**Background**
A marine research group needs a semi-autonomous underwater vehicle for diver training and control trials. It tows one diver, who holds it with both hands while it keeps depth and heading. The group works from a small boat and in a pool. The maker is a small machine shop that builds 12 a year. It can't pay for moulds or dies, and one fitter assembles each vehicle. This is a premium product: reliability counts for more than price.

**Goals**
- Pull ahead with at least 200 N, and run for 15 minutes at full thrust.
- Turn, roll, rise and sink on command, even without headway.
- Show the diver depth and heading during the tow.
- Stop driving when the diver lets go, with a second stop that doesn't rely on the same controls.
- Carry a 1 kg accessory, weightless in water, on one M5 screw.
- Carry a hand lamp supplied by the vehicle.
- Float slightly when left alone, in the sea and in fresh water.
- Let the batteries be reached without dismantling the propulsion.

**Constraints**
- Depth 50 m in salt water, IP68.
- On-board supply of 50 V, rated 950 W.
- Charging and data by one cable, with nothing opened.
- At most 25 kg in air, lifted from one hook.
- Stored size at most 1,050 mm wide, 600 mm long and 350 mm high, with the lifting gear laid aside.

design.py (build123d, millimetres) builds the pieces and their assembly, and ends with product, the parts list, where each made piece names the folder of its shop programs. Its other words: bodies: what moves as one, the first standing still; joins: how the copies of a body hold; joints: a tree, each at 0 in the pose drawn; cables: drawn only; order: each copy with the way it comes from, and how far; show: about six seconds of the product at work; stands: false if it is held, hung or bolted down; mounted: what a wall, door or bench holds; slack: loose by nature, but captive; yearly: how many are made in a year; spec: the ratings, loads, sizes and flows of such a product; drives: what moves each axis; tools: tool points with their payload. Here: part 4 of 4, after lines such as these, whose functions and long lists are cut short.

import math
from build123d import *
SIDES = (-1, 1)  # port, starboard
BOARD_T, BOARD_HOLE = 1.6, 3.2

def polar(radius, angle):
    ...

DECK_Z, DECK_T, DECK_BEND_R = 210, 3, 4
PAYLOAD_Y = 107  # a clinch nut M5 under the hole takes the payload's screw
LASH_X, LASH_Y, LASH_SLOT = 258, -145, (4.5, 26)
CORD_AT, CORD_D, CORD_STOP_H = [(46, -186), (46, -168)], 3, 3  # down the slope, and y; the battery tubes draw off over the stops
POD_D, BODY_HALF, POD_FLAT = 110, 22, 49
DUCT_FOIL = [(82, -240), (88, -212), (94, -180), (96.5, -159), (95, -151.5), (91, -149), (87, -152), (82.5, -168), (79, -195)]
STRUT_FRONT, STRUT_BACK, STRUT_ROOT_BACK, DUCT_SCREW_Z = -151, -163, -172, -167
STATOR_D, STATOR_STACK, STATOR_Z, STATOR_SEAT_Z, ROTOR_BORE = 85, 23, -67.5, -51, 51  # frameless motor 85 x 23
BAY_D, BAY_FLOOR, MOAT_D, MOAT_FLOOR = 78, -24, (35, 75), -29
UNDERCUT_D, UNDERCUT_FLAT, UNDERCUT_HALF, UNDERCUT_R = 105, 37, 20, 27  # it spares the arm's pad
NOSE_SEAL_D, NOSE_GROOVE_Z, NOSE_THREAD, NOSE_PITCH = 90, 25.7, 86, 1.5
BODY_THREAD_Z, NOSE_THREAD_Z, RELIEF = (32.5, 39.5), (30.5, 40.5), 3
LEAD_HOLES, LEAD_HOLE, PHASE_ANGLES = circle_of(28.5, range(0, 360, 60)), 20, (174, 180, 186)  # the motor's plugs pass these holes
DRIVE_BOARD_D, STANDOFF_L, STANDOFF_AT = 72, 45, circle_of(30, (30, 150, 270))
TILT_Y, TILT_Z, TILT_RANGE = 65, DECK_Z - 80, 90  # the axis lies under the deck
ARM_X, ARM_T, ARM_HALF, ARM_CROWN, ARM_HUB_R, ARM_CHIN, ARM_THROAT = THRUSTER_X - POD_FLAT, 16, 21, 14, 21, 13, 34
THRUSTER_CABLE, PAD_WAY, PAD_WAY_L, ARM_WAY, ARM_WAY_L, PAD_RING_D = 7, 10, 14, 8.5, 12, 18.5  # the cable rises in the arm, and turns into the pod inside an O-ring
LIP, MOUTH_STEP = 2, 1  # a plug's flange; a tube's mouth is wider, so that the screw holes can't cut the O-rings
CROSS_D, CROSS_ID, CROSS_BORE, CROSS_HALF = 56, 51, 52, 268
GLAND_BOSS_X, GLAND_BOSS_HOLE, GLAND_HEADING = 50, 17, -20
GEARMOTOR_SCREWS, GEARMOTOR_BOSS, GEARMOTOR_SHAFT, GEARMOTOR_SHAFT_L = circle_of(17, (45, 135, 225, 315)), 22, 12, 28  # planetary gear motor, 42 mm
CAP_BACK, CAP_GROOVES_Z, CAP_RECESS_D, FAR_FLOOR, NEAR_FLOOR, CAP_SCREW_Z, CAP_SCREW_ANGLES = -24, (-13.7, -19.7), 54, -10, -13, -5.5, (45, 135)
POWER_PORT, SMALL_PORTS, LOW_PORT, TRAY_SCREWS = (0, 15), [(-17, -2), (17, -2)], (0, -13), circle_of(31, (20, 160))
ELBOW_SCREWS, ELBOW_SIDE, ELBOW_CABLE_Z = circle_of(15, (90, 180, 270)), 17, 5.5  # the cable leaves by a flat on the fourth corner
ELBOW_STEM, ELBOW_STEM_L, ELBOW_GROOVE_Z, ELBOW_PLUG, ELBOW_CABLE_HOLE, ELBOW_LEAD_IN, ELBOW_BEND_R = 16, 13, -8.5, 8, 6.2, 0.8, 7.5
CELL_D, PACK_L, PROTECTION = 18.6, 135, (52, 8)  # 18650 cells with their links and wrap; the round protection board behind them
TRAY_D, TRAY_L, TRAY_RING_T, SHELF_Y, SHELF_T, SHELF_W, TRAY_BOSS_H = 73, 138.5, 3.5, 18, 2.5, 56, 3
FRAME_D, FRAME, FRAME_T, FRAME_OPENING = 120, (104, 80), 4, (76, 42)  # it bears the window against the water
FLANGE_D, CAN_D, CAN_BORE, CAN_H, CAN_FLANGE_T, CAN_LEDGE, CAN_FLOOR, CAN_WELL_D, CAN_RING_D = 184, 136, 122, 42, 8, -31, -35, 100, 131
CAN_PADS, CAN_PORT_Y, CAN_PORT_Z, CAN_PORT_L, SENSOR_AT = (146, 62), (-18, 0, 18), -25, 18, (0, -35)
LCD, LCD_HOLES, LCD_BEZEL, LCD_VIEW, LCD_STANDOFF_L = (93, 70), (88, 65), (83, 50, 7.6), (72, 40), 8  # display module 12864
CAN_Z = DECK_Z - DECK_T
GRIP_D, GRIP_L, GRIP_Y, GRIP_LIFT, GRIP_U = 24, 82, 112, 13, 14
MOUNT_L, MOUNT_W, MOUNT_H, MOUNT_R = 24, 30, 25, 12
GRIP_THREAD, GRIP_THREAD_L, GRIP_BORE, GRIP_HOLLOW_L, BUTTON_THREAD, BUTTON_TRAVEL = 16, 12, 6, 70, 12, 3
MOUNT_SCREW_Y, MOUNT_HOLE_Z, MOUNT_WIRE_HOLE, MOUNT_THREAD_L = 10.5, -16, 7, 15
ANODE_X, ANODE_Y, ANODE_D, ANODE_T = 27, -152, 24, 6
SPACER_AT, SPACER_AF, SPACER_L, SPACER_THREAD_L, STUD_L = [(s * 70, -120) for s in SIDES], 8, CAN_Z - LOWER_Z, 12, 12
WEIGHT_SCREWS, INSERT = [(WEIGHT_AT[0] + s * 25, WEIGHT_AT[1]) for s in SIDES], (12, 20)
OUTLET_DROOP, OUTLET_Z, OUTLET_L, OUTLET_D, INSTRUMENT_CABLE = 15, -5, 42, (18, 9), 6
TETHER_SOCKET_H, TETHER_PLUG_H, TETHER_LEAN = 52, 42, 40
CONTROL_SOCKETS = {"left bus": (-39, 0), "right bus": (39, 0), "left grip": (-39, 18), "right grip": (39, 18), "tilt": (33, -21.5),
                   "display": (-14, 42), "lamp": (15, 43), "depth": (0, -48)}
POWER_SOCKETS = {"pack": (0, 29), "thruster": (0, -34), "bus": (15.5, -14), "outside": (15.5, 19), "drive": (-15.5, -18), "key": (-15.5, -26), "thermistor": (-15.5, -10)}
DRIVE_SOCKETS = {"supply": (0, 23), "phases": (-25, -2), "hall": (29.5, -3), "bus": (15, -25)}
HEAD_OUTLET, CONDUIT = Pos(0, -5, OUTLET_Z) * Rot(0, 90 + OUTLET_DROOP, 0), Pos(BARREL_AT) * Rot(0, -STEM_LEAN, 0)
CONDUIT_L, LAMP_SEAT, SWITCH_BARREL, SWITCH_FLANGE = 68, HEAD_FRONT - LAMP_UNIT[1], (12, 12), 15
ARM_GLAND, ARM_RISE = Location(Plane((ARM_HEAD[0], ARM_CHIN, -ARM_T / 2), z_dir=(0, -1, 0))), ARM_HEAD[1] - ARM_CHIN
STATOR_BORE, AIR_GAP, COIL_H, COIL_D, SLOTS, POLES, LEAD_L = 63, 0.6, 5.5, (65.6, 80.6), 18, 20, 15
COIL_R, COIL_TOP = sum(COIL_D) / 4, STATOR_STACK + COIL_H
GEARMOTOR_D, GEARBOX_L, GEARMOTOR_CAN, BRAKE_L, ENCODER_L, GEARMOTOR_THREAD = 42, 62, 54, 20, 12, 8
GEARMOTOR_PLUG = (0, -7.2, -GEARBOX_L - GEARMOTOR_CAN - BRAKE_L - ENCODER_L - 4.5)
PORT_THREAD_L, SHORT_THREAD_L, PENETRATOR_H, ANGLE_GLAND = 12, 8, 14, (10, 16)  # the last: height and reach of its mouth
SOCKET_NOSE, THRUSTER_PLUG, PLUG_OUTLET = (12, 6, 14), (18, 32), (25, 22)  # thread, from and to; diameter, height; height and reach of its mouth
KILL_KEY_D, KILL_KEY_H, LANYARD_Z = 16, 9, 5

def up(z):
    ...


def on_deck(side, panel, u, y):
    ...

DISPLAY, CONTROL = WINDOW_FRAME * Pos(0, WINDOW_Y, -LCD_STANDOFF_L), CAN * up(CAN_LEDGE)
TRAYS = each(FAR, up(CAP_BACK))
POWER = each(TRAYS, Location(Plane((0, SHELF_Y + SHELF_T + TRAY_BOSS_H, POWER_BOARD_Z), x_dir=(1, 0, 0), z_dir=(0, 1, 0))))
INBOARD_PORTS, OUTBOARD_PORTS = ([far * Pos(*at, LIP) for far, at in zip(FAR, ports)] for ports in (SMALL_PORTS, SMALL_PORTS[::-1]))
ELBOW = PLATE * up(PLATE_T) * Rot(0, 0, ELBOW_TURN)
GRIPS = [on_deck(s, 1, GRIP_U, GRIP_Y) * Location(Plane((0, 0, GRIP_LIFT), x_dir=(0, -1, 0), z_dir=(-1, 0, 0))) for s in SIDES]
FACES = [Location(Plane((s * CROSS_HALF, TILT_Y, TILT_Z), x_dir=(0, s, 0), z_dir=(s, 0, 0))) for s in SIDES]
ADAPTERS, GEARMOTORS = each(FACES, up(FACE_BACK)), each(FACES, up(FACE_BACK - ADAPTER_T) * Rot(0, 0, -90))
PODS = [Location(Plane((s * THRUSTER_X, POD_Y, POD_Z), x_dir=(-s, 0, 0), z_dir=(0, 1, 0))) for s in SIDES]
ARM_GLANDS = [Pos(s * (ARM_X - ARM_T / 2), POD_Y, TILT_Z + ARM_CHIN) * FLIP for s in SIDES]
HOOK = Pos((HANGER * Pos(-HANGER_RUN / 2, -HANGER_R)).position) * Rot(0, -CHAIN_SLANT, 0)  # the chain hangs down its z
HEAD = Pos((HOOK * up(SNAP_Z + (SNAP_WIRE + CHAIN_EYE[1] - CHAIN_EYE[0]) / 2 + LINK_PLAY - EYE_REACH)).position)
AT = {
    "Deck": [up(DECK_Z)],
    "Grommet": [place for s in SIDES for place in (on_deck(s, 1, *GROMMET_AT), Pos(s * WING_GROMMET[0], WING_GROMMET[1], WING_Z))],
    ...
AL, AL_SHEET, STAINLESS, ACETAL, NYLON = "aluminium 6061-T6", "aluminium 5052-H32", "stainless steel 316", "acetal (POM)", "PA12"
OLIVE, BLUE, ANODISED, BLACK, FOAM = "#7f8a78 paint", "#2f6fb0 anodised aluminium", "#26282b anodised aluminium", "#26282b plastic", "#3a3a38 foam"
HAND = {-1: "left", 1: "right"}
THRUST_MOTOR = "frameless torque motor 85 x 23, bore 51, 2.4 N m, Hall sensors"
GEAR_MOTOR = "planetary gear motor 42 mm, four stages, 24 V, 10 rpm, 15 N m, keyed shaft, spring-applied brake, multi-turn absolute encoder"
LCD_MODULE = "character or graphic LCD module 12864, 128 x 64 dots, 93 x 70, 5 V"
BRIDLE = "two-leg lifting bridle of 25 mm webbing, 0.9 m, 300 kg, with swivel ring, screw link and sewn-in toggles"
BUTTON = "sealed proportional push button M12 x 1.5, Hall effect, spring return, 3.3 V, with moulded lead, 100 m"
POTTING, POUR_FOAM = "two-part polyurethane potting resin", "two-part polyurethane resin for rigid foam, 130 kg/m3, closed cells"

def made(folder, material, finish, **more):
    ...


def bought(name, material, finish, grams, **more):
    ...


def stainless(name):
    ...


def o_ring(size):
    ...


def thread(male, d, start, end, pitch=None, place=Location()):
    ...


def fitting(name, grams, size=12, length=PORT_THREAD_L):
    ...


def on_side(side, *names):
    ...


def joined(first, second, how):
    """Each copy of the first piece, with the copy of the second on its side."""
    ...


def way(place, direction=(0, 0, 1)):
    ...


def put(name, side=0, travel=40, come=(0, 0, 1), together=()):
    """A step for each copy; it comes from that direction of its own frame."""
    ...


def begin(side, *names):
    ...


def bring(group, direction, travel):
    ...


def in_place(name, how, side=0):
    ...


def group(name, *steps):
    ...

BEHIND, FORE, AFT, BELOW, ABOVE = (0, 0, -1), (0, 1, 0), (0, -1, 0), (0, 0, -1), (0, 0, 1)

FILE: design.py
def thruster_groups(s):
    hand = HAND[s]
    front, rear = put("Shaft bearing inner", s, together=["Shaft bearing outer"])
    return [
        group(f"{hand} rotor", begin(s, "Propeller shaft"), [{**rear, "travel": 65}], put("Rotor hub", s, 60), put("Hub pin", s, 30), put("Magnet rotor", s, 50), [front]),
        group(f"{hand} pod body", begin(s, "Pod body"), put("Nose O-ring", s, 20), put("Spigot O-ring", s, 15, BEHIND), put("Standoff", s, 70)),
        group(f"{hand} arm", begin(0, f"{hand.title()} arm"), put("Arm gland", s, 15), put("Arm O-ring", s, 10, BEHIND)),
        group(f"{hand} tail", begin(s, "Tail cone"), in_place("Cone foam", "poured", s)),
        group(f"{hand} duct", begin(s, "Duct"), in_place("Duct foam", "poured", s)),
        group(f"{hand} thruster", begin(s, "Motor housing"), put("Shaft seal", s, 20), put("Stator stack", s, 60, together=["Stator windings", "Stator leads"]),
              bring(f"{hand} rotor", FORE, 220), bring(f"{hand} pod body", FORE, 30), put("Pod screw", s, 20), put("Pod anode", s, 10), put("Pod anode screw", s, 20),
              put("Arm dowel", s, 15), bring(f"{hand} arm", (-s, 0, 0), 20), put("Arm screw", s, 25), put("Drive board", s), put("Drive board screw", s), put("Nose", s, 30), put("Test port screw", s, 10),
              bring(f"{hand} tail", AFT, 150), put("Cone screw", s, 130),
              put("Drive pin", s, 25), bring(f"{hand} duct", AFT, 100), put("Duct screw", s, 90), put(f"{hand.title()} propeller", 0, 50, BEHIND), put("Propeller screw", s, 30),
              put("Duct guard", s, 30, BEHIND), put("Guard screw", s, 30))]


def tilt_groups(s):
    hand = HAND[s]
    outer, inner = put("Tilt bearing outer", s, 20, together=["Tilt bearing inner"])
    return [
        group(f"{hand} gear motor", begin(s, "Tilt gearbox", "Tilt motor", "Gearbox shaft"), put("Motor adapter", s, 35), put("Gearbox screw", s, 40)),
        group(f"{hand} tilt shaft", begin(s, "Tilt shaft"), put("Hub dowel", s, 15)),
        group(f"{hand} tilt drive", begin(s, "Face plate"), put("Face plate O-ring", s, 40, BEHIND), [outer], put("Tilt seal", s, 15), bring(f"{hand} tilt shaft", (s, 0, 0), 80),
              [{**inner, "from": [-s, 0, 0]}], put("Tilt circlip", s, 10, BEHIND), bring(f"{hand} gear motor", (-s, 0, 0), 30), put("Adapter screw", s, 15))]


def housing_groups(s):
    hand = HAND[s]
    near_rings = put("Near cap O-ring", s, 20, BEHIND)
    return [
        group(f"{hand} far end", begin(s, "Far cap"), put("Far cap O-ring", s, 20, BEHIND), put("Thruster socket", s, 15), put("Bus penetrator", s, 15),
              put("Kill switch" if s < 0 else "Tether penetrator", 0, 15), put("Relief valve", s, 15), put("Tray", s, 20, BEHIND), put("Tray screw", s, 150),
              put("Battery pack", s, 145, BEHIND), in_place("Cable tie", "tied", s), put("Power board", s, 20), put("Power board screw", s, 20)),
        group(f"{hand} near end", *([begin(0, "Port cap"), near_rings, bring("elbow", AFT, 20), put("Elbow plate screw", 0, 25)] if s < 0 else [begin(0, "Blank cap"), near_rings])),
        group(f"{hand} grip", begin(s, "Grip mount"), put("Grip", s, 20), put("Button body", s, 20, together=["Button cap"]))]


def deck_steps(s):
    hand = HAND[s]
    return [*put("Grommet", s, 15), *put("Cord stop", s, 10), *bring(f"{hand} grip", way(GRIPS[s > 0], (0, 1, 0)), 30), *put("Grip screw", s, 20), *put("Wire sleeve", s, 15),
            *put("Bracket", s, 30, (0, 1, 0)), *put("Bracket foot screw", s, 25), *put("Saddle", s, 30, (0, 1, 0)),
            {"put": [f"@{hand} far end"], "path": [[0, -2, 0], [0, 0, 80]]}, *put("Bracket screw", s, 25)]


def thruster_steps(s):
    return [*put("Wing screw", s, 50), *bring(f"{HAND[s]} thruster", (s, 0, 0), 60), *put("Hub screw", s, 30), *put("Thruster plug", s, 15)]


def closing_steps(s):
    """Each battery housing is closed from astern, once its leads are plugged in."""
    return [*put("Housing tube", s, 260, BEHIND), *bring(f"{HAND[s]} near end", AFT, 100), *put("Cap screw", s, 15), *put("Saddle screw", s, 30)]


ORDER = [
    *[g for s in SIDES for g in thruster_groups(s)], *[g for s in SIDES for g in tilt_groups(s)],
    group("cross tube", begin(0, "Cross tube"), put("Gland boss", 0, 10), put("Tube foot", 0, 20, (0, -1, 0)), put("Angle gland", 0, 15),
          *[bring(f"{HAND[s]} tilt drive", (s, 0, 0), 220) for s in SIDES], *[put("Pivot block", s, 95, (0, 0, s)) for s in SIDES], put("Block screw", 0, 25)),
    group("elbow", begin(0, "Elbow"), put("Elbow plate", 0, 20, BEHIND), put("Elbow screw", 0, 20), put("Elbow O-ring", 0, 10, BEHIND),
          in_place("Elbow potting", "poured"), put("Elbow plug", 0, 10)),
    *[g for s in SIDES for g in housing_groups(s)],
    group("window", begin(0, "Window"), put("Window O-ring", 0, 10)),
    group("cover", begin(0, "Cover"), bring("window", BELOW, 15), put("Window frame", 0, 10, BEHIND), put("Frame screw", 0, 15), put("Lamp", 0, 20), put("Display standoff", 0, 10),
          put("Display board", 0, 15, BEHIND, ["Display bezel", "Display screen"]), put("Display screw", 0, 15)),
    group("can", begin(0, "Can"), put("Depth sensor", 0, 15), put("Controller board"), put("Controller screw"), put("Can O-ring", 0, 10)),
    group("belly", begin(0, "Float"), put("Weight insert", 0, 40), put("Trim weight", 0, 25, BEHIND), put("Weight screw", 0, 30), bring("cross tube", BELOW, 100),
          put("Runner", 0, 15, (0, -1, 0)), put("Runner screw", 0, 80)),
    group("lower plate", begin(0, "Lower plate"), put("Anode", 0, 10), put("Anode screw", 0, 15)),
    group("instrument", begin(0, "Instrument body"), put("Instrument lamp", 0, 25), put("Instrument switch", 0, 20)),
    group("socket", begin(0, "Socket bracket"), put("Socket bracket nut", 0, 10), put("Tether socket", 0, 15), put("Socket nut", 0, 15)),
    *begin(0, "Deck"), *put("Payload nut", 0, 10), *put("Spacer stud", 0, 15, BEHIND), *put("Spacer", 0, 15, BEHIND),
    *bring("can", BELOW, 20), *put("Can screw", 0, 30), *put("Can nut", 0, 15), *put("Can penetrator", 0, 15), *put("Can relief valve", 0, 15),
    *[step for s in SIDES for step in deck_steps(s)], *[step for s in SIDES for step in closing_steps(s)], *bring("cover", ABOVE, 25), *put("Cover screw", 0, 20),
    *put("Toggle pin", 0, 45), *put("Sling link", together=["Lifting ring"]), *in_place("Sling", "threaded"),
    *bring("belly", BELOW, 100), *[step for s in SIDES for step in thruster_steps(s)], *bring("lower plate", BELOW, 30), *put("Lower plate screw", 0, 15),
    *bring("socket", ABOVE, 15), *put("Socket bracket screw", 0, 15), *put("Tether plug", 0, 15), *put("Kill key", 0, 10),
    *in_place("Hanger", "opened"), *bring("instrument", AFT, 40), *in_place("Chain link", "opened"), *in_place("Snap hook", "opened")]


def cable(d, finish, *points):
    """Each point: a body, a frame, a place in that frame, and the way the cable runs there."""
    return {"d": d, "finish": finish, "through": [[body, [round(c, 2) for c in (frame * Pos(at)).position], way(frame, Vector(heading).normalized())] for body, frame, at, heading in points]}


def within(frame, *points, body="frame", side=1):
    """Points of one frame; side -1 mirrors them to port."""
    return [(body, frame, (side * at[0], *at[1:]), (side * heading[0], *heading[1:])) for at, heading in points]


DECK, X, Y, Z = up(DECK_Z), Vector(1, 0, 0), Vector(0, 1, 0), Vector(0, 0, 1)
PX, PY, PZ, NX, NY, NZ = map(tuple, (X, Y, Z, -X, -Y, -Z))
JACKET, RED, DARK, GREY = "black rubber", "red plastic", "black plastic", "grey plastic"
PORT_Z, PLUG_Z, PORT_OUT = CAN_Z + CAN_PORT_Z - DECK_Z, BOARD_T + 2, PENETRATOR_H + 2


def through_cap(port):
    return within(port, ((0, 0, FAR_FLOOR - LIP), PZ), ((0, 0, PORT_OUT), PZ))


def into_can(s, y, socket, start=104):
    return [*within(DECK, ((start, y, PORT_Z), NX), ((CAN_BORE / 2 - 3, y, PORT_Z), NX), side=s), *within(CONTROL, ((*CONTROL_SOCKETS[socket], PLUG_Z + 1.2), (-s, 0, 0)))]


def thruster_cable(s):
    """Robot cable. Under the wing it is wound once round the face plate, like a clock spring, and so follows the arm."""
    k, axis, pod = s > 0, Pos(0, TILT_Y, TILT_Z), f"{HAND[s]} pod"
    return cable(THRUSTER_CABLE, JACKET, *within(AT["Thruster plug"][k], ((PLUG_OUTLET[1], 0, PLUG_OUTLET[0]), PX)),
                 *within(DECK, ((255, 52, 2), (1, -1, -0.25)), ((275, 12, -1), (0.3, -1, -0.05)), side=s), *within(AT["Grommet"][2 * k + 1], ((0, 0, 3), NZ), ((0, 0, -8), NZ)),
                 *within(axis, ((280, -54, 16), (0, 1, 0.1)), ((279, 0, 34), PY), ((281, 40, 0), NZ), side=s),
                 *within(axis, ((305, 4, -44), (0.6, -1, 0)), side=s, body=pod), *within(ARM_GLANDS[k], ((0, 0, PORT_OUT), NZ), ((0, 0, 8 - ARM_RISE), NZ), body=pod))


def outer_cables(s):
    hand, k = HAND[s], s > 0
    return [
        thruster_cable(s),
        cable(6, JACKET, *through_cap(INBOARD_PORTS[k]), *within(AT["Grommet"][2 * k], ((0, 0, 4), NZ), ((0, 0, -5), NZ)),
              *within(DECK, ((149, 59, -38), (-0.55, -1, 0)), ((124, 25, -31), (-0.9, -1, 0.1)), side=s), *into_can(s, CAN_PORT_Y[1], f"{hand} bus", 91)),
        cable(3, JACKET, *within(GRIPS[k], ((0, 0, GRIP_L - 11), NZ), ((0, 0, -6.5), NZ), ((0, -9.5, MOUNT_HOLE_Z), NY), ((0, -19, MOUNT_HOLE_Z), NY)),
              *within(DECK, ((154, 100, -33), (0, -1, 0.1)), ((154, 78, -26), (-0.2, -1, 0.2)), ((145, 58, -22), (-0.5, -1, 0.1)), ((118, 24, -20), (-1, -0.6, 0)), side=s), *into_can(s, CAN_PORT_Y[2], f"{hand} grip", 91))]


def housing_leads(s):
    k = s > 0

    def to_board(name, heading, x=0):
        """The signal sockets lie along the board's edges and face its middle."""
        at = POWER_SOCKETS[name]
        side = math.copysign(1, at[0])
        return within(POWER[k], ((at[0] - 5 * side, at[1] + x, PLUG_Z + 0.6), (side, 0, 0)) if at[0] else ((x, at[1], PLUG_Z), (0, heading, -0.2)))

    def lane(x, socket, heading):
        return within(POWER[k], ((x, POWER_SOCKETS[socket][1] - 12 * heading, 8.5), (0, heading, 0))) if POWER_SOCKETS[socket][0] else []

    def from_far(d, finish, port, x, socket, spread=0):
        climb = [((port[0] + spread, port[1], 16), NZ)] + [(((port[0] + x) / 2, 10, 6.5), (x - port[0], 24, 0))] * (port[1] < 0)
        return cable(d, finish, *within(TRAYS[k], *climb, ((x, 23, -4), (0, 0.3, -1)), ((x, 30, -22), NZ)), *lane(x / 4, socket, 1), *to_board(socket, 1, spread))

    def from_pack(d, finish, x, socket):
        z = -TRAY_L - PROTECTION[1] / 2
        return cable(d, finish, *within(TRAYS[k], ((x, SHELF_Y, z), PY), ((x, SHELF_Y + 7.5, z + 7.5), PZ), ((x, 31, -118), PZ)), *lane(x / 2, socket, -1), *to_board(socket, -1, x * (socket == "pack")))

    def from_elbow(finish, beside):
        """The instrument's two supply cores and its data pair. Their loop lets the near cap come out until the socket is free."""
        z = -148.7 + beside
        loop = [((-7.5, -2, z), (-1, -0.4, 0)), ((-16, -17, z), (1, -1, 0)), ((17, -14, z), (1, 1, 0)), ((15, 14, z), (-0.8, 1, 0))]
        return cable(1.2, finish, *within(ELBOW * Pos(0, beside), ((ELBOW_BEND_R, 0, ELBOW_CABLE_Z), NX), ((0, 0, ELBOW_CABLE_Z - ELBOW_BEND_R), NZ), ((0, 0, -ELBOW_STEM_L), NZ)),
                     *within(TRAYS[0], *loop, ((8 + beside, 23, -139), (-0.1, 0.2, 1)), ((6 + beside, 31, -118), PZ)), *lane(1 + beside, "outside", -1), *to_board("outside", -1, beside))

    return [*[from_far(2.4, finish, POWER_PORT, x, "thruster", x) for x, finish in ((-2.5, RED), (2.5, DARK))],
            from_far(1.6, GREY, (0, 17), -8, "drive"), from_far(3, GREY, SMALL_PORTS[k], 6, "bus"),
            *[from_pack(2.4, finish, x, "pack") for x, finish in ((-2.5, RED), (2.5, DARK))], from_pack(1.6, GREY, -7, "thermistor"),
            *([from_far(2.4, GREY, LOW_PORT, 6, "outside")] if k else [from_far(1.6, GREY, LOW_PORT, -10, "key"), *map(from_elbow, (RED, GREY, DARK), (-1.2, 0, 1.2))])]


def pod_leads(s):
    def over_rim(d, finish, start, angle, socket, spread=(0, 0)):
        rim, end = Vector(polar((BAY_D + DRIVE_BOARD_D) / 4, angle)), Vector(DRIVE_SOCKETS[socket]) + Vector(spread)
        top = MOAT_FLOOR + STANDOFF_L + PLUG_Z
        return cable(d, finish, *within(PODS[s > 0], *start, (tuple(rim + Z * 13), PZ), (tuple(rim + Z * top), PZ),
                                        (tuple((rim + end) / 2 + Z * (top + (end - rim).length / 2)), tuple(end - rim)), (tuple(end + Z * top), NZ), body=f"{HAND[s]} pod"))

    def from_arm(y, z):
        return [((POD_FLAT + ARM_T / 2 + y, 8, z), NY), ((POD_FLAT, -y, z), NX), ((UNDERCUT_FLAT, -y, z), NX)]

    coils = STATOR_Z + COIL_TOP
    return [*[over_rim(2, DARK, [((*polar(COIL_R, a), coils + LEAD_L), PZ)], a, "phases", (0, 0.7 * (180 - a))) for a in PHASE_ANGLES],
            over_rim(2.4, GREY, [((COIL_R, 0, coils + 2.5), PZ), ((COIL_R, 0, BAY_FLOOR + 1), PZ)], -35, "hall"),
            *[over_rim(2.4, finish, [*from_arm(-1, x / 2), ((10 + x, 16, x / 2 - 2), (-0.5, 1, 0))], 90 - 2 * x, "supply", (x, 0)) for x, finish in ((-2.5, DARK), (2.5, RED))],
            over_rim(1.6, GREY, [*from_arm(2, 0), ((21, -15, 0), NY)], -80, "bus")]


def tilt_lead(s):
    """It lies in loops, long enough to draw its drive out of the tube and unplug it."""
    y, socket, top = -1.6 * s, s * GEARMOTOR_PLUG[1], CROSS_D / 2 + 1
    loops = ([((-45, socket, 19.5), NX), ((-55, socket, 9.8), NZ), ((-45, socket, 0), PX)] if s > 0 else
             [((-36, 3, 19.5), NX), ((-55, 6, 1), NZ), ((-36, -3, -18), PX), ((40, -3, -18), PX), ((50.4, 2.1, -9), (0, 10.2, 18)), ((40, socket, 0), NX)])
    return cable(3, GREY, *within(Pos(0, TILT_Y, TILT_Z), ((GLAND_BOSS_X, y, top), NZ), ((GLAND_BOSS_X - 9.5, y, top - 9.5), NX), *loops), *within(GEARMOTORS[s > 0], (GEARMOTOR_PLUG, PZ)))


def stern_cord(at):
    ends = [on_deck(s, 1, *at) for s in SIDES]
    return cable(CORD_D, JACKET, *within(ends[0], ((0, 0, CORD_STOP_H), NZ), ((0, 0, -4), NZ)), *within(DECK, ((-162, at[1], -40), PX), ((162, at[1], -40), PX)),
                 *within(ends[1], ((0, 0, -4), PZ), ((0, 0, CORD_STOP_H), PZ)))


CABLES = [
    *[lead for s in SIDES for lead in (*outer_cables(s), *housing_leads(s), *pod_leads(s), tilt_lead(s))],
    cable(6.5, JACKET, *within(AT["Angle gland"][0], ((4, 0, ANGLE_GLAND[0]), PX), ((ANGLE_GLAND[1] + 2, 0, ANGLE_GLAND[0]), PX)),
          *within(DECK, ((103, 37, -37), (1, -1.1, 0)), ((114, 6, -36), (0, -1, 0.05))), *into_can(1, CAN_PORT_Y[0], "tilt", 90)),
    cable(1.3, GREY, *within(DISPLAY, ((CONTROL_SOCKETS["display"][0], LCD_HOLES[1] / 2, -BOARD_T), NZ)),  # the loops of this and the lamp's leads let the cover lie beside the open can
          *within(CONTROL, ((-14, 24, 11), NY), ((-14, -10, 11), NY), ((-22, -18, 11), NX), ((-30, -10, 11), PY), ((-30, 34, 12), PY), ((-20, 42, 12), PX), ((*CONTROL_SOCKETS["display"], PLUG_Z + 2), NZ))),
    *[cable(1.2, finish, *within(AT["Lamp"][0], ((x, 0, -13), NZ)),
            *within(CONTROL * Pos(x, 0), ((15, 47, 20), NY), ((12, 32, 11), NY), ((12, -8, 11), NY), ((19, -15, 11), PX), ((26, -8, 11), PY), ((26, 36, 13), PY), ((20, 43, 13), NX),
                    ((*CONTROL_SOCKETS["lamp"], PLUG_Z + 2), NZ))) for x, finish in ((-1, RED), (1, DARK))],
    cable(2, GREY, *within(AT["Depth sensor"][0], ((0, 0, -SHORT_THREAD_L), NZ)),
          *within(CONTROL, ((*SENSOR_AT, PLUG_Z), PZ), ((0, -41.5, PLUG_Z + 6.5), NY), ((*CONTROL_SOCKETS["depth"], PLUG_Z), NZ))),
    cable(INSTRUMENT_CABLE, JACKET, *within(ELBOW, ((ELBOW_BEND_R, 0, ELBOW_CABLE_Z), PX), ((ELBOW_SIDE + 8, 0, ELBOW_CABLE_Z), PX)),
          *within(DECK, ((-140, -158, 3.2), (1, 0.06, 0.12)), ((-100, -154, 3.3), (1, 0.12, 0)), ((45, -135, 3.3), PX), ((140, -150, 3.5), (1, -0.3, 0)), ((195, -165, -8), (1, -0.25, -0.25)),
                  ((219, -188, -19), (0, -1, -0.45)), ((193, -215, -33), (-1, -0.55, -0.35)), ((130, -247, -47), (-1, -0.35, -0.1))),
          *within(HEAD * HEAD_OUTLET, ((0, 0, OUTLET_L), NZ), ((0, 0, 8), NZ), body="instrument")),
    *[cable(1.2, finish, *within(HEAD * HEAD_OUTLET, ((0, y, 8), NZ), body="instrument"), *within(HEAD, ((-3, 0, z), PY), body="instrument")) for finish, y, z in ((RED, 1, -3), (DARK, -1, -1))],
    cable(2, GREY, *within(HEAD * CONDUIT, ((0, 0, SWITCH_BARREL[1]), PZ), ((0, 0, CONDUIT_L - 8), PZ), body="instrument"), *within(HEAD, ((8, 0, 4), PY), body="instrument")),
    cable(6.5, "#c9bd5a rubber", *through_cap(AT["Tether penetrator"][0]),
          *within(DECK, ((224.5, 84, -19), (1, 0, -0.2)), ((248, 60, -23), NY), ((248, -45, -22), NY), ((246, -98, 3), (-0.1, -1, 0.8)), ((237, -152, 31), NY),
                  ((238, -200, 5), (0.1, -1, -0.7)), ((246, -240, -8), (0.2, -1, 0.2)), ((258, -266, 40), PZ), ((LASH_X, -216, 91), PY)),
          *within(AT["Tether plug"][0], ((0, 0, TETHER_PLUG_H), NZ))),
    cable(CORD_D, JACKET, *within(AT["Kill key"][0], ((2, 0, LANYARD_Z), PX), ((KILL_KEY_D / 2 + 2, 0, LANYARD_Z), PX)),  # the key's lanyard; its wrist end is stowed at the cord stop
          *within(DECK, ((-236, 52, 3), (-1, -1, 0.7)), ((-252, 9, 14), NY), ((-247, -60, 0), (0.1, -1, -0.3)), ((-239, -115, -21), (0.3, -1, -0.3)), ((-222, -160, -33), (1, -1, -0.2)),
                  ((-192, -166, -35), (1, 0.1, 0.3)), ((-164, -160, -18), (1, 0.3, 0.9)), ((-148, -168, -4), (0.2, -1, 0.1)), ((-154, -188, -9), (-1, -0.3, -0.9)),
                  ((-170, -180, -23), (-0.3, 1, -0.3)), ((-176, -170, -27.5), (-0.3, 1, -0.3)))),
    cable(CORD_D, JACKET, *within(on_deck(1, 1, 0, 0) * up(CORD_D / 2 + 0.1), ((GRIP_U + 4, GRIP_Y - MOUNT_W / 2, 0), NY), ((9, 20, 0), NY), ((16, -45, 0), NY), ((15, -150, 0), NY),
                                  ((CORD_AT[0][0] - 4, CORD_AT[0][1], 0), (1, -0.5, 0)))),  # it is tied to the grip's mount and the cord stop
    *map(stern_cord, CORD_AT)]

product = {
    "name": "Semi-autonomous underwater vehicle",
    "yearly": 12,
    "pieces": {
        "Deck": made("deck", AL_SHEET, OLIVE),
        "Lower plate": made("lower_plate", AL_SHEET, "#5c4f48 paint"),
        "Spacer": made("spacer", AL, ANODISED),
        "Float": made("float", "foam", "#3a3a38 paint"),
        "Runner": made("runner", STAINLESS, "stainless steel"),
        "Trim weight": made("trim_weight", STAINLESS, "stainless steel"),
        "Socket bracket": made("socket_bracket", AL_SHEET, OLIVE),
        "Instrument body": made("instrument_body", NYLON, "#33342f plastic"),
        "Tube foot": made("tube_foot", AL, ANODISED),
        "Cover": made("cover", AL, ANODISED),
        "Window": made("window", "acrylic", "clear"),
        "Window frame": made("window_frame", AL, ANODISED),
        "Can": made("can", ACETAL, BLACK),
        "Controller board": made("control_board", "FR4", "green"),
        "Housing tube": made("housing_tube", AL, "#d6d2bc paint"),
        "Far cap": made("far_cap", ACETAL, BLACK),
        "Port cap": made("port_cap", ACETAL, BLACK),
        "Blank cap": made("blank_cap", ACETAL, "#c4c0aa plastic"),
        "Tray": made("tray", NYLON, "white plastic"),
        "Power board": made("power_board", "FR4", "green"),
        "Elbow plate": made("elbow_plate", AL, ANODISED),
        "Elbow": made("elbow", AL, BLUE),
        "Saddle": made("saddle", AL, ANODISED),
        "Bracket": made("bracket", ACETAL, BLACK),
        "Grip mount": made("grip_mount", AL, BLUE, threads=[thread(False, GRIP_THREAD, 0, -MOUNT_THREAD_L)]),
        "Grip": made("grip", AL, ANODISED, threads=[thread(True, GRIP_THREAD, -RELIEF, -GRIP_THREAD_L)]),
        "Hanger": made("hanger", STAINLESS, "stainless steel"),
        "Cross tube": made("cross_tube", AL, ANODISED),
        "Gland boss": made("gland_boss", AL, ANODISED),
        "Pivot block": made("pivot_block", AL, ANODISED),
        "Left arm": made("left_arm", AL, ANODISED),
        "Face plate": made("face_plate", AL, ANODISED),
        "Tilt shaft": made("tilt_shaft", STAINLESS, "stainless steel"),
        "Motor adapter": made("motor_adapter", AL, "aluminium"),
        "Right arm": made("right_arm", AL, ANODISED),
        "Pod body": made("pod_body", AL, ANODISED, threads=[thread(True, NOSE_THREAD, *BODY_THREAD_Z, NOSE_PITCH)]),
        "Nose": made("nose", ACETAL, BLACK, threads=[thread(False, NOSE_THREAD, *NOSE_THREAD_Z, NOSE_PITCH)]),
        "Motor housing": made("motor_housing", AL, ANODISED),
        "Tail cone": made("tail_cone", NYLON, BLACK),
        "Duct": made("duct", NYLON, BLACK),
        "Duct guard": made("duct_guard", NYLON, BLACK),
        "Drive board": made("drive_board", "FR4", "green"),
        "Propeller shaft": made("shaft", STAINLESS, "stainless steel"),
        "Rotor hub": made("rotor_hub", AL, "aluminium"),
        "Left propeller": made("left_propeller", NYLON, BLACK),
        "Right propeller": made("right_propeller", NYLON, BLACK),

        "Stator stack": bought(THRUST_MOTOR, "laminated silicon steel", "steel", 290.6),
        "Stator windings": bought(THRUST_MOTOR, "copper, potted", "copper", 170),
        "Stator leads": bought(THRUST_MOTOR, "copper wire in ptfe, glass-epoxy board", "green", 3.5),
        "Magnet rotor": bought(THRUST_MOTOR, "steel ring with neodymium magnets", "nickel", 191.2),
        "Tilt gearbox": bought(GEAR_MOTOR, "steel and zinc", "steel", 385, threads=[thread(False, 4, 0, -GEARMOTOR_THREAD, place=Pos(at)) for at in GEARMOTOR_SCREWS]),
        "Tilt motor": bought(GEAR_MOTOR, "zinc steel", "grey zinc steel", 380),
        "Gearbox shaft": bought(GEAR_MOTOR, "steel C45", "steel", 33),
        "Battery pack": bought("lithium-ion pack 14S1P of high-drain 18650 cells (20 A, 17 mOhm), 50 V, 3 Ah, 151 Wh, 15 A, with protection circuit and thermistor", "cells in PVC wrap",
                               "blue plastic", 720),
        "Display board": bought(LCD_MODULE, "glass-filled epoxy board", "green", 20.7),
        "Display bezel": bought(LCD_MODULE, "mild steel", "black", 12.2),
        "Display screen": bought(LCD_MODULE, "glass and acrylic light guide", "#77808c plastic", 36.4),
        "Lamp": bought("white LED lamp 10 mm, potted, 20 mA", "epoxy", "white plastic", 0.8),
        "Depth sensor": bought("pressure sensor 30 bar, 3.3 V, I2C, M12 x 1.5 with O-ring", STAINLESS, "stainless steel", 18, threads=[thread(True, 12, 0, -SHORT_THREAD_L)]),
        "Instrument lamp": bought("underwater LED module 26 x 18, potted, 12 to 60 V, 5 W, RS-485 dimming, with switch input and moulded lead, 100 m", "aluminium and epoxy", "aluminium", 20),
        "Instrument switch": bought("piezo switch for a 12 mm hole, latching, one piece, with moulded lead, 100 m", AL, ANODISED, 6),
        "Chain link": bought("link of unwelded chain, wire 1.6, stainless", STAINLESS, "stainless steel", 0.45),
        "Snap hook": bought("snap hook of spring wire 1.6, 36 x 16, stainless", STAINLESS, "stainless steel", 1.4),
        "Button body": bought(BUTTON, ACETAL, BLACK, 4, threads=[thread(True, BUTTON_THREAD, 0, -11)]),
        "Button cap": bought(BUTTON, ACETAL, BLACK, 2),
        "Tether plug": bought("wet-mate plug, 4 poles, 5 A, with locking sleeve M10 x 1.5", STAINLESS, "stainless steel", 28, threads=[thread(False, 10, 0, 9)]),
        "Tether socket": bought("parking socket for a wet-mate plug, with stainless stud M4", ACETAL, BLACK, 9, threads=[thread(True, 10, TETHER_SOCKET_H, TETHER_SOCKET_H + 8), thread(True, 4, 0, -10)]),
        **dict.fromkeys(["Can penetrator", "Bus penetrator", "Tether penetrator"], fitting("cable gland for 3 to 6.5 mm", 6)),
        "Arm gland": fitting("cable gland for 4 to 7 mm", 6),
        "Thruster socket": bought("bulkhead socket, 4 poles, 20 A, M16 x 1.5 x 12 with O-ring, 100 m", AL, ANODISED, 14,
                                  threads=[thread(True, 16, 0, -PORT_THREAD_L), thread(True, *SOCKET_NOSE)]),
        "Thruster plug": bought("right-angle cable plug, 4 poles, 20 A, with locking sleeve M12 x 1.5, 100 m", "polyurethane", BLACK, 14, threads=[thread(False, *SOCKET_NOSE)]),
        "Kill switch": {**fitting("sealed reed switch with a keeper for its key, normally open, 100 V, 0.5 A", 9), "material": "keeper of ferritic stainless steel 446 on an aluminium body"},
        "Kill key": bought("magnet key for a reed switch, potted, for a 3 mm lanyard", "neodymium magnet in polyurethane", BLACK, 5),
        "Angle gland": fitting("right-angle cable gland for 3 to 6.5 mm", 9, length=SHORT_THREAD_L),
        **dict.fromkeys(["Relief valve", "Can relief valve"], fitting("pressure relief valve, 0.7 bar", 6)),
        "Grommet": bought("snap-in grommet for a 12 mm hole in a 3 mm panel, nylon", "pa66", BLACK, 0.4, flexible=True),
        "Wire sleeve": bought("rubber grommet sleeve for a 7 mm hole, bore 4", "rubber EPDM", "black rubber", 0.4),
        "Elbow potting": bought(POTTING, "polyurethane resin", BLACK, 0.8),
        "Cone foam": bought(POUR_FOAM, "polyurethane resin, foamed", FOAM, 24), "Duct foam": bought(POUR_FOAM, "polyurethane resin, foamed", FOAM, 6),
        "Hub pin": bought("slotted spring pin ISO 8752 3 x 20, stainless", "stainless spring steel 301", "stainless steel", 0.7),
        "Cable tie": bought("nylon cable tie 3.6 x 300, 180 N", "pa66", "white plastic", 1.2),
        "Cord stop": bought("cord end stop for 3 mm cord", "pa66", "white plastic", 0.2),
        "Anode": bought("zinc button anode 24 x 6, M5", "zinc", "zinc", 17, threads=[thread(False, 5, 0, ANODE_T)]),
        "Pod anode": bought("zinc button anode 12 x 6, for an M3 screw", "zinc", "zinc", 4),
        "Weight insert": bought("bonding insert M5, 12 x 20, blind, stainless", STAINLESS, "stainless steel", 14, threads=[thread(False, 5, 0, 4 - INSERT[1])]),
        "Spacer stud": {**stainless(f"STUD M4x{STUD_L}"), "finish": OLIVE},  # pressed in before the deck is coated
        "Test port screw": bought("sealing screw M5 x 6 with an O-ring under its head", STAINLESS, "stainless steel", 1.7, threads=[thread(True, 5, 0, -6)]),
        "Sling": bought(BRIDLE, "webbing", "#7a7860 fabric", 40, flexible=True),
        **{name: bought(BRIDLE, STAINLESS, "stainless steel", grams) for name, grams in (("Sling link", 40), ("Lifting ring", 40), ("Toggle pin", 13))},

        **dict.fromkeys(["Shaft bearing inner", "Shaft bearing outer"], {"bought": "BEARING 6000"}),
        **dict.fromkeys(["Tilt bearing inner", "Tilt bearing outer"], {"bought": "BEARING 6804"}),
        "Shaft seal": bought("rotary shaft seal 12 x 22 x 7, pressure type, 10 bar, nbr", "rubber NBR", "black rubber", 4.2),
        "Tilt seal": bought("rotary shaft seal 22 x 35 x 7, pressure type, 10 bar, nbr", "rubber NBR", "black rubber", 8.5),
        **dict.fromkeys(["Far cap O-ring", "Near cap O-ring"], o_ring("70x3")),
        "Window O-ring": bought("O-ring 90 x 2, laid round the window", "rubber NBR", "black rubber", 1.1),
        "Can O-ring": o_ring("128x3"), "Elbow O-ring": o_ring("12.5x2"), "Face plate O-ring": o_ring("47x3"),
        "Arm O-ring": o_ring("16.5x2"), "Nose O-ring": o_ring("86x2.5"), "Spigot O-ring": o_ring("94x2.5"),
        "Tilt circlip": bought("shaft circlip DIN 471 20 x 1.2, groove 19 x 1.3", "spring steel", "blackened steel", 1.3),
        "Display standoff": bought("male-female hexagon standoff M2.5 x 8 + 4, 4.5 across flats, brass", "brass", "brass", 1,
                                   threads=[thread(True, 2.5, -0.75, -FRAME_T), thread(False, 2.5, LCD_STANDOFF_L, LCD_STANDOFF_L - 5)]),
        "Standoff": bought("male-female hexagon standoff M3 x 45 + 6, 5.5 across flats, brass", "brass", "brass", 10,
                           threads=[thread(True, 3, -0.75, -6), thread(False, 3, STANDOFF_L, STANDOFF_L - 6)]),
        **{name: stainless(size) for size, names in {
            "ISO7380 M4x10": ["Grip screw", "Socket bracket screw"], "ISO7380 M4x12": ["Lower plate screw", "Elbow plate screw"], "ISO7380 M4x20": ["Can screw", "Bracket screw"],
            "ISO7380 M5x8": ["Anode screw"], "ISO7380 M5x12": ["Wing screw", "Propeller screw"], "ISO7380 M5x16": ["Bracket foot screw"],
            "ISO7380 M5x25": ["Saddle screw", "Hub screw"],
            "ISO4762 M2.5x6": ["Display screw"], "ISO4762 M3x10": ["Frame screw"], "ISO4762 M3x12": ["Cover screw"], "ISO4762 M4x12": ["Cone screw"], "ISO4762 M4x16": ["Arm screw"],
            "ISO4762 M5x16": ["Block screw"], "ISO4762 M5x20": ["Runner screw", "Weight screw"],
            "ISO10642 M3x8": ["Elbow screw", "Adapter screw"], "ISO10642 M3x10": ["Cap screw", "Pod screw"], "ISO10642 M4x12": ["Gearbox screw"],
            "ISO7045 M3x6": ["Drive board screw"], "ISO7045 M3x8": ["Controller screw"], "ISO7045 M3x10": ["Tray screw"], "ISO7045 M3x16": ["Pod anode screw"],
            "TAPPING 2.9x6.5": ["Power board screw"], "TAPPING 2.9x13": ["Duct screw", "Guard screw"], "ISO4026 M8x6": ["Elbow plug"], "CLINCH M5": ["Payload nut"],
            "CLINCH M4": ["Socket bracket nut"], "ISO10511 M4": ["Can nut", "Socket nut"], "ISO2338 3x24": ["Drive pin"], "ISO2338 5x12": ["Arm dowel", "Hub dowel"]}.items() for name in names},
    },
    "bodies": {
        "frame": ["Deck-1"],
        **{f"{HAND[s]} pod": on_side(s, "Pod body", "Nose", "Motor housing", "Tail cone", "Duct", "Nose O-ring", "Spigot O-ring", "Pod screw", "Stator stack", "Stator windings",
                                     "Stator leads", "Shaft seal", "Shaft bearing outer", "Standoff", "Drive board", "Drive board screw", "Cone screw", "Duct screw",
                                     "Pod anode", "Pod anode screw", "Test port screw", "Cone foam", "Duct foam", "Duct guard", "Guard screw",
                                     f"{HAND[s].title()} arm", "Arm O-ring", "Arm screw", "Arm dowel", "Arm gland", "Hub screw", "Hub dowel",
                                     "Tilt shaft", "Tilt circlip", "Tilt bearing inner", "Gearbox shaft") for s in SIDES},
        **{f"{HAND[s]} rotor": on_side(s, "Propeller shaft", "Rotor hub", "Magnet rotor", "Hub pin", "Drive pin", "Shaft bearing inner", "Propeller screw",
                                       f"{HAND[s].title()} propeller") for s in SIDES},
        **{f"{HAND[s]} button": on_side(s, "Button cap") for s in SIDES},
        "instrument": on_side(0, "Instrument body", "Instrument lamp", "Instrument switch", "Chain link", "Snap hook"),
    },
    "joins": [
        *joined("Lamp", "Cover", "glue"), *joined("Gland boss", "Cross tube", "weld"), *joined("Tube foot", "Cross tube", "weld"), *joined("Kill key", "Kill switch", "magnet"),
        *joined("Payload nut", "Deck", "press"), *joined("Socket bracket nut", "Socket bracket", "press"), *joined("Spacer stud", "Deck", "press"), *joined("Weight insert", "Float", "glue"),
        *joined("Instrument lamp", "Instrument body", "glue"), *joined("Instrument switch", "Instrument body", "glue"), *joined("Hanger", "Deck", "linked"),
        *joined("Chain link", "Snap hook", "linked"), *joined("Snap hook", "Instrument body", "linked"),
        *joined("Elbow potting", "Elbow", "glue"),  # poured round the cable, and bonded to both
        *joined("Cone foam", "Tail cone", "glue"), *joined("Duct foam", "Duct", "glue"),  # poured; it rises and bonds to the walls
        *joined("Propeller screw", "Propeller shaft", "glue"), *joined("Grip", "Grip mount", "glue"),  # medium threadlocker, as on every screw in metal
        *joined("Stator stack", "Motor housing", "glue"), *joined("Magnet rotor", "Rotor hub", "glue"),
        *joined("Shaft bearing inner", "Propeller shaft", "press"), *joined("Hub pin", "Propeller shaft", "press"), *joined("Drive pin", "Propeller shaft", "press"),
        *joined("Shaft seal", "Motor housing", "press"), *joined("Arm dowel", "Pod body", "press"), *joined("Hub dowel", "Tilt shaft", "press"),
        *joined("Tilt bearing outer", "Face plate", "press"), *joined("Tilt bearing inner", "Tilt shaft", "press"), *joined("Tilt seal", "Face plate", "press"),
        *joined("Cable tie", "Tray", "tie"), *joined("Cable tie", "Battery pack", "tie"),
        *joined("Tilt circlip", "Tilt shaft", "snap"), *joined("Grommet", "Deck", "snap"), *joined("Wire sleeve", "Grip mount", "press"),
    ],
    "joints": [joint for s, pod, face, grip in zip(SIDES, PODS, FACES, GRIPS) for joint in (
        {"name": f"{HAND[s]} tilt", "type": "hinge", "on": "frame", "moves": f"{HAND[s]} pod", "at": list(face.position), "axis": [1, 0, 0], "range": [-TILT_RANGE, TILT_RANGE]},
        {"name": f"{HAND[s]} propeller", "type": "hinge", "on": f"{HAND[s]} pod", "moves": f"{HAND[s]} rotor", "at": list((pod * up(STATOR_Z)).position), "axis": [0, 1, 0]},
        {"name": f"{HAND[s]} button", "type": "slide", "on": "frame", "moves": f"{HAND[s]} button", "at": list((grip * up(GRIP_L)).position), "axis": way(grip, BEHIND),
         "range": [0, BUTTON_TRAVEL]})] + [
        {"name": "instrument swing", "type": "hinge", "on": "frame", "moves": "instrument", "at": list(HOOK.position), "axis": [1, 0, 0], "slack": True}],
    "drives": [drive for s in SIDES for drive in (
        {"joint": f"{HAND[s]} tilt", "by": on_side(s, "Tilt gearbox", "Gearbox shaft"), "rated": 14, "peak": 15, "speed": 60, "brake": True},
        {"joint": f"{HAND[s]} propeller", "by": on_side(s, "Stator stack", "Magnet rotor"), "rated": 2.4, "peak": 6.7, "speed": 9600, "brake": False})],

    "tools": [{"on": "Deck-1", "at": [0, PAYLOAD_Y, DECK_Z], "payload_kg": 1}],  # a camera or sensor that weighs nothing in water
    "stands": False,
    "mounted": ["Lifting ring-1"],
    # Rail 50 V, one in each housing: pack, 15 A; fuse and soft-starting switch on the power board; socket, plug and thruster cable, 2 x 1.5 mm2 and a data pair; drive board in the pod.
    #   Each thruster motor: three-phase bridge on its drive board, 10.5 A, and 29 A for a second at low speed; its Hall sensors: 5 V and three inputs of that board.
    #   The controller caps the total power at 950 W at any pack voltage; with both motors at full thrust that leaves each 9 A at 50 V.
    # Rail 50 V, 2 A: from both power boards through fuses and diodes, by the bus cables (7 cores), to the controller board.
    # Rail 24 V, 3.5 A: converter on the controller. Each tilt motor: an H-bridge, 1.6 A at most; both brakes: one switch, 0.3 A, and they hold when it is off;
    #   each encoder: 5 V, a clock and one input; all by the tilt cable (11 cores).
    # Rail 5 V, 0.5 A: converter on the controller, for the display (ribbon), the lamp (its two leads) and the encoders.
    # Rail 3.3 V, 0.1 A: regulator on the controller, for the processor, attitude sensor, compass, the depth sensor (its lead, I2C) and both buttons (3 cores each, to analogue inputs).
    # Drive: each thumb sets the thrust of its side, and the propellers stop when the buttons spring back. The controller holds the depth at which the diver points it.
    # Stop: the key on the diver's lanyard holds the kill switch shut. That closes the run line (5 mA at most) on the left power board, which holds on the switches of both
    #   power boards and both converters. It is the main switch too.
    # The hand lamp hangs on the left power board's switched rail, behind a fuse, 0.1 A; its own switch lights it, and the RS-485 bus dims it.
    # The yellow tether brings that bus and the charger's 59 V, 2 A, to the right power board; a core of the bus cables takes it on to the left one.
    #   Each pack takes it through a fuse and a diode, so the plug's contacts are dead in the water. There is no fan.
    # Bonding: the seats of the anodes, spacers, saddles, pivot blocks and their screw heads are left bare, so lower plate, deck, battery tubes and cross tube are one conductor.
    "cables": CABLES,
    "order": ORDER,  # crimped contacts pass the glands and are latched in their plugs inside
    "show": [
        {"move": {"left button": BUTTON_TRAVEL, "right button": BUTTON_TRAVEL}, "seconds": 0.3},
        {"move": {"left propeller": -720, "right propeller": 720}, "seconds": 0.8, "steady": True},
        {"move": {"left tilt": -60, "right tilt": -60, "left propeller": -1440, "right propeller": 1440}, "seconds": 1.2},
        {"move": {"left tilt": -30, "right tilt": 30, "left propeller": -2520, "right propeller": 2520}, "seconds": 1.5},
        {"move": {"left tilt": 75, "right tilt": 75, "left propeller": -3600, "right propeller": 3600}, "seconds": 1.8},
        {"move": {"left tilt": 0, "right tilt": 0, "left propeller": -4320, "right propeller": 4320}, "seconds": 1.3},
        {"move": {"left button": 0, "right button": 0}, "seconds": 0.2}],
    "spec": {"grams": 21300, "size": [971, None, None], "volts": 50, "watts": 950, "ip": 68,
             "flows": [{"of": "water", "in": list((pod * Pos(-60, 0, STRUT_BACK)).position), "out": list((pod * Pos(-60, 0, DUCT_FOIL[0][1] + 3)).position)} for pod in PODS]},
}
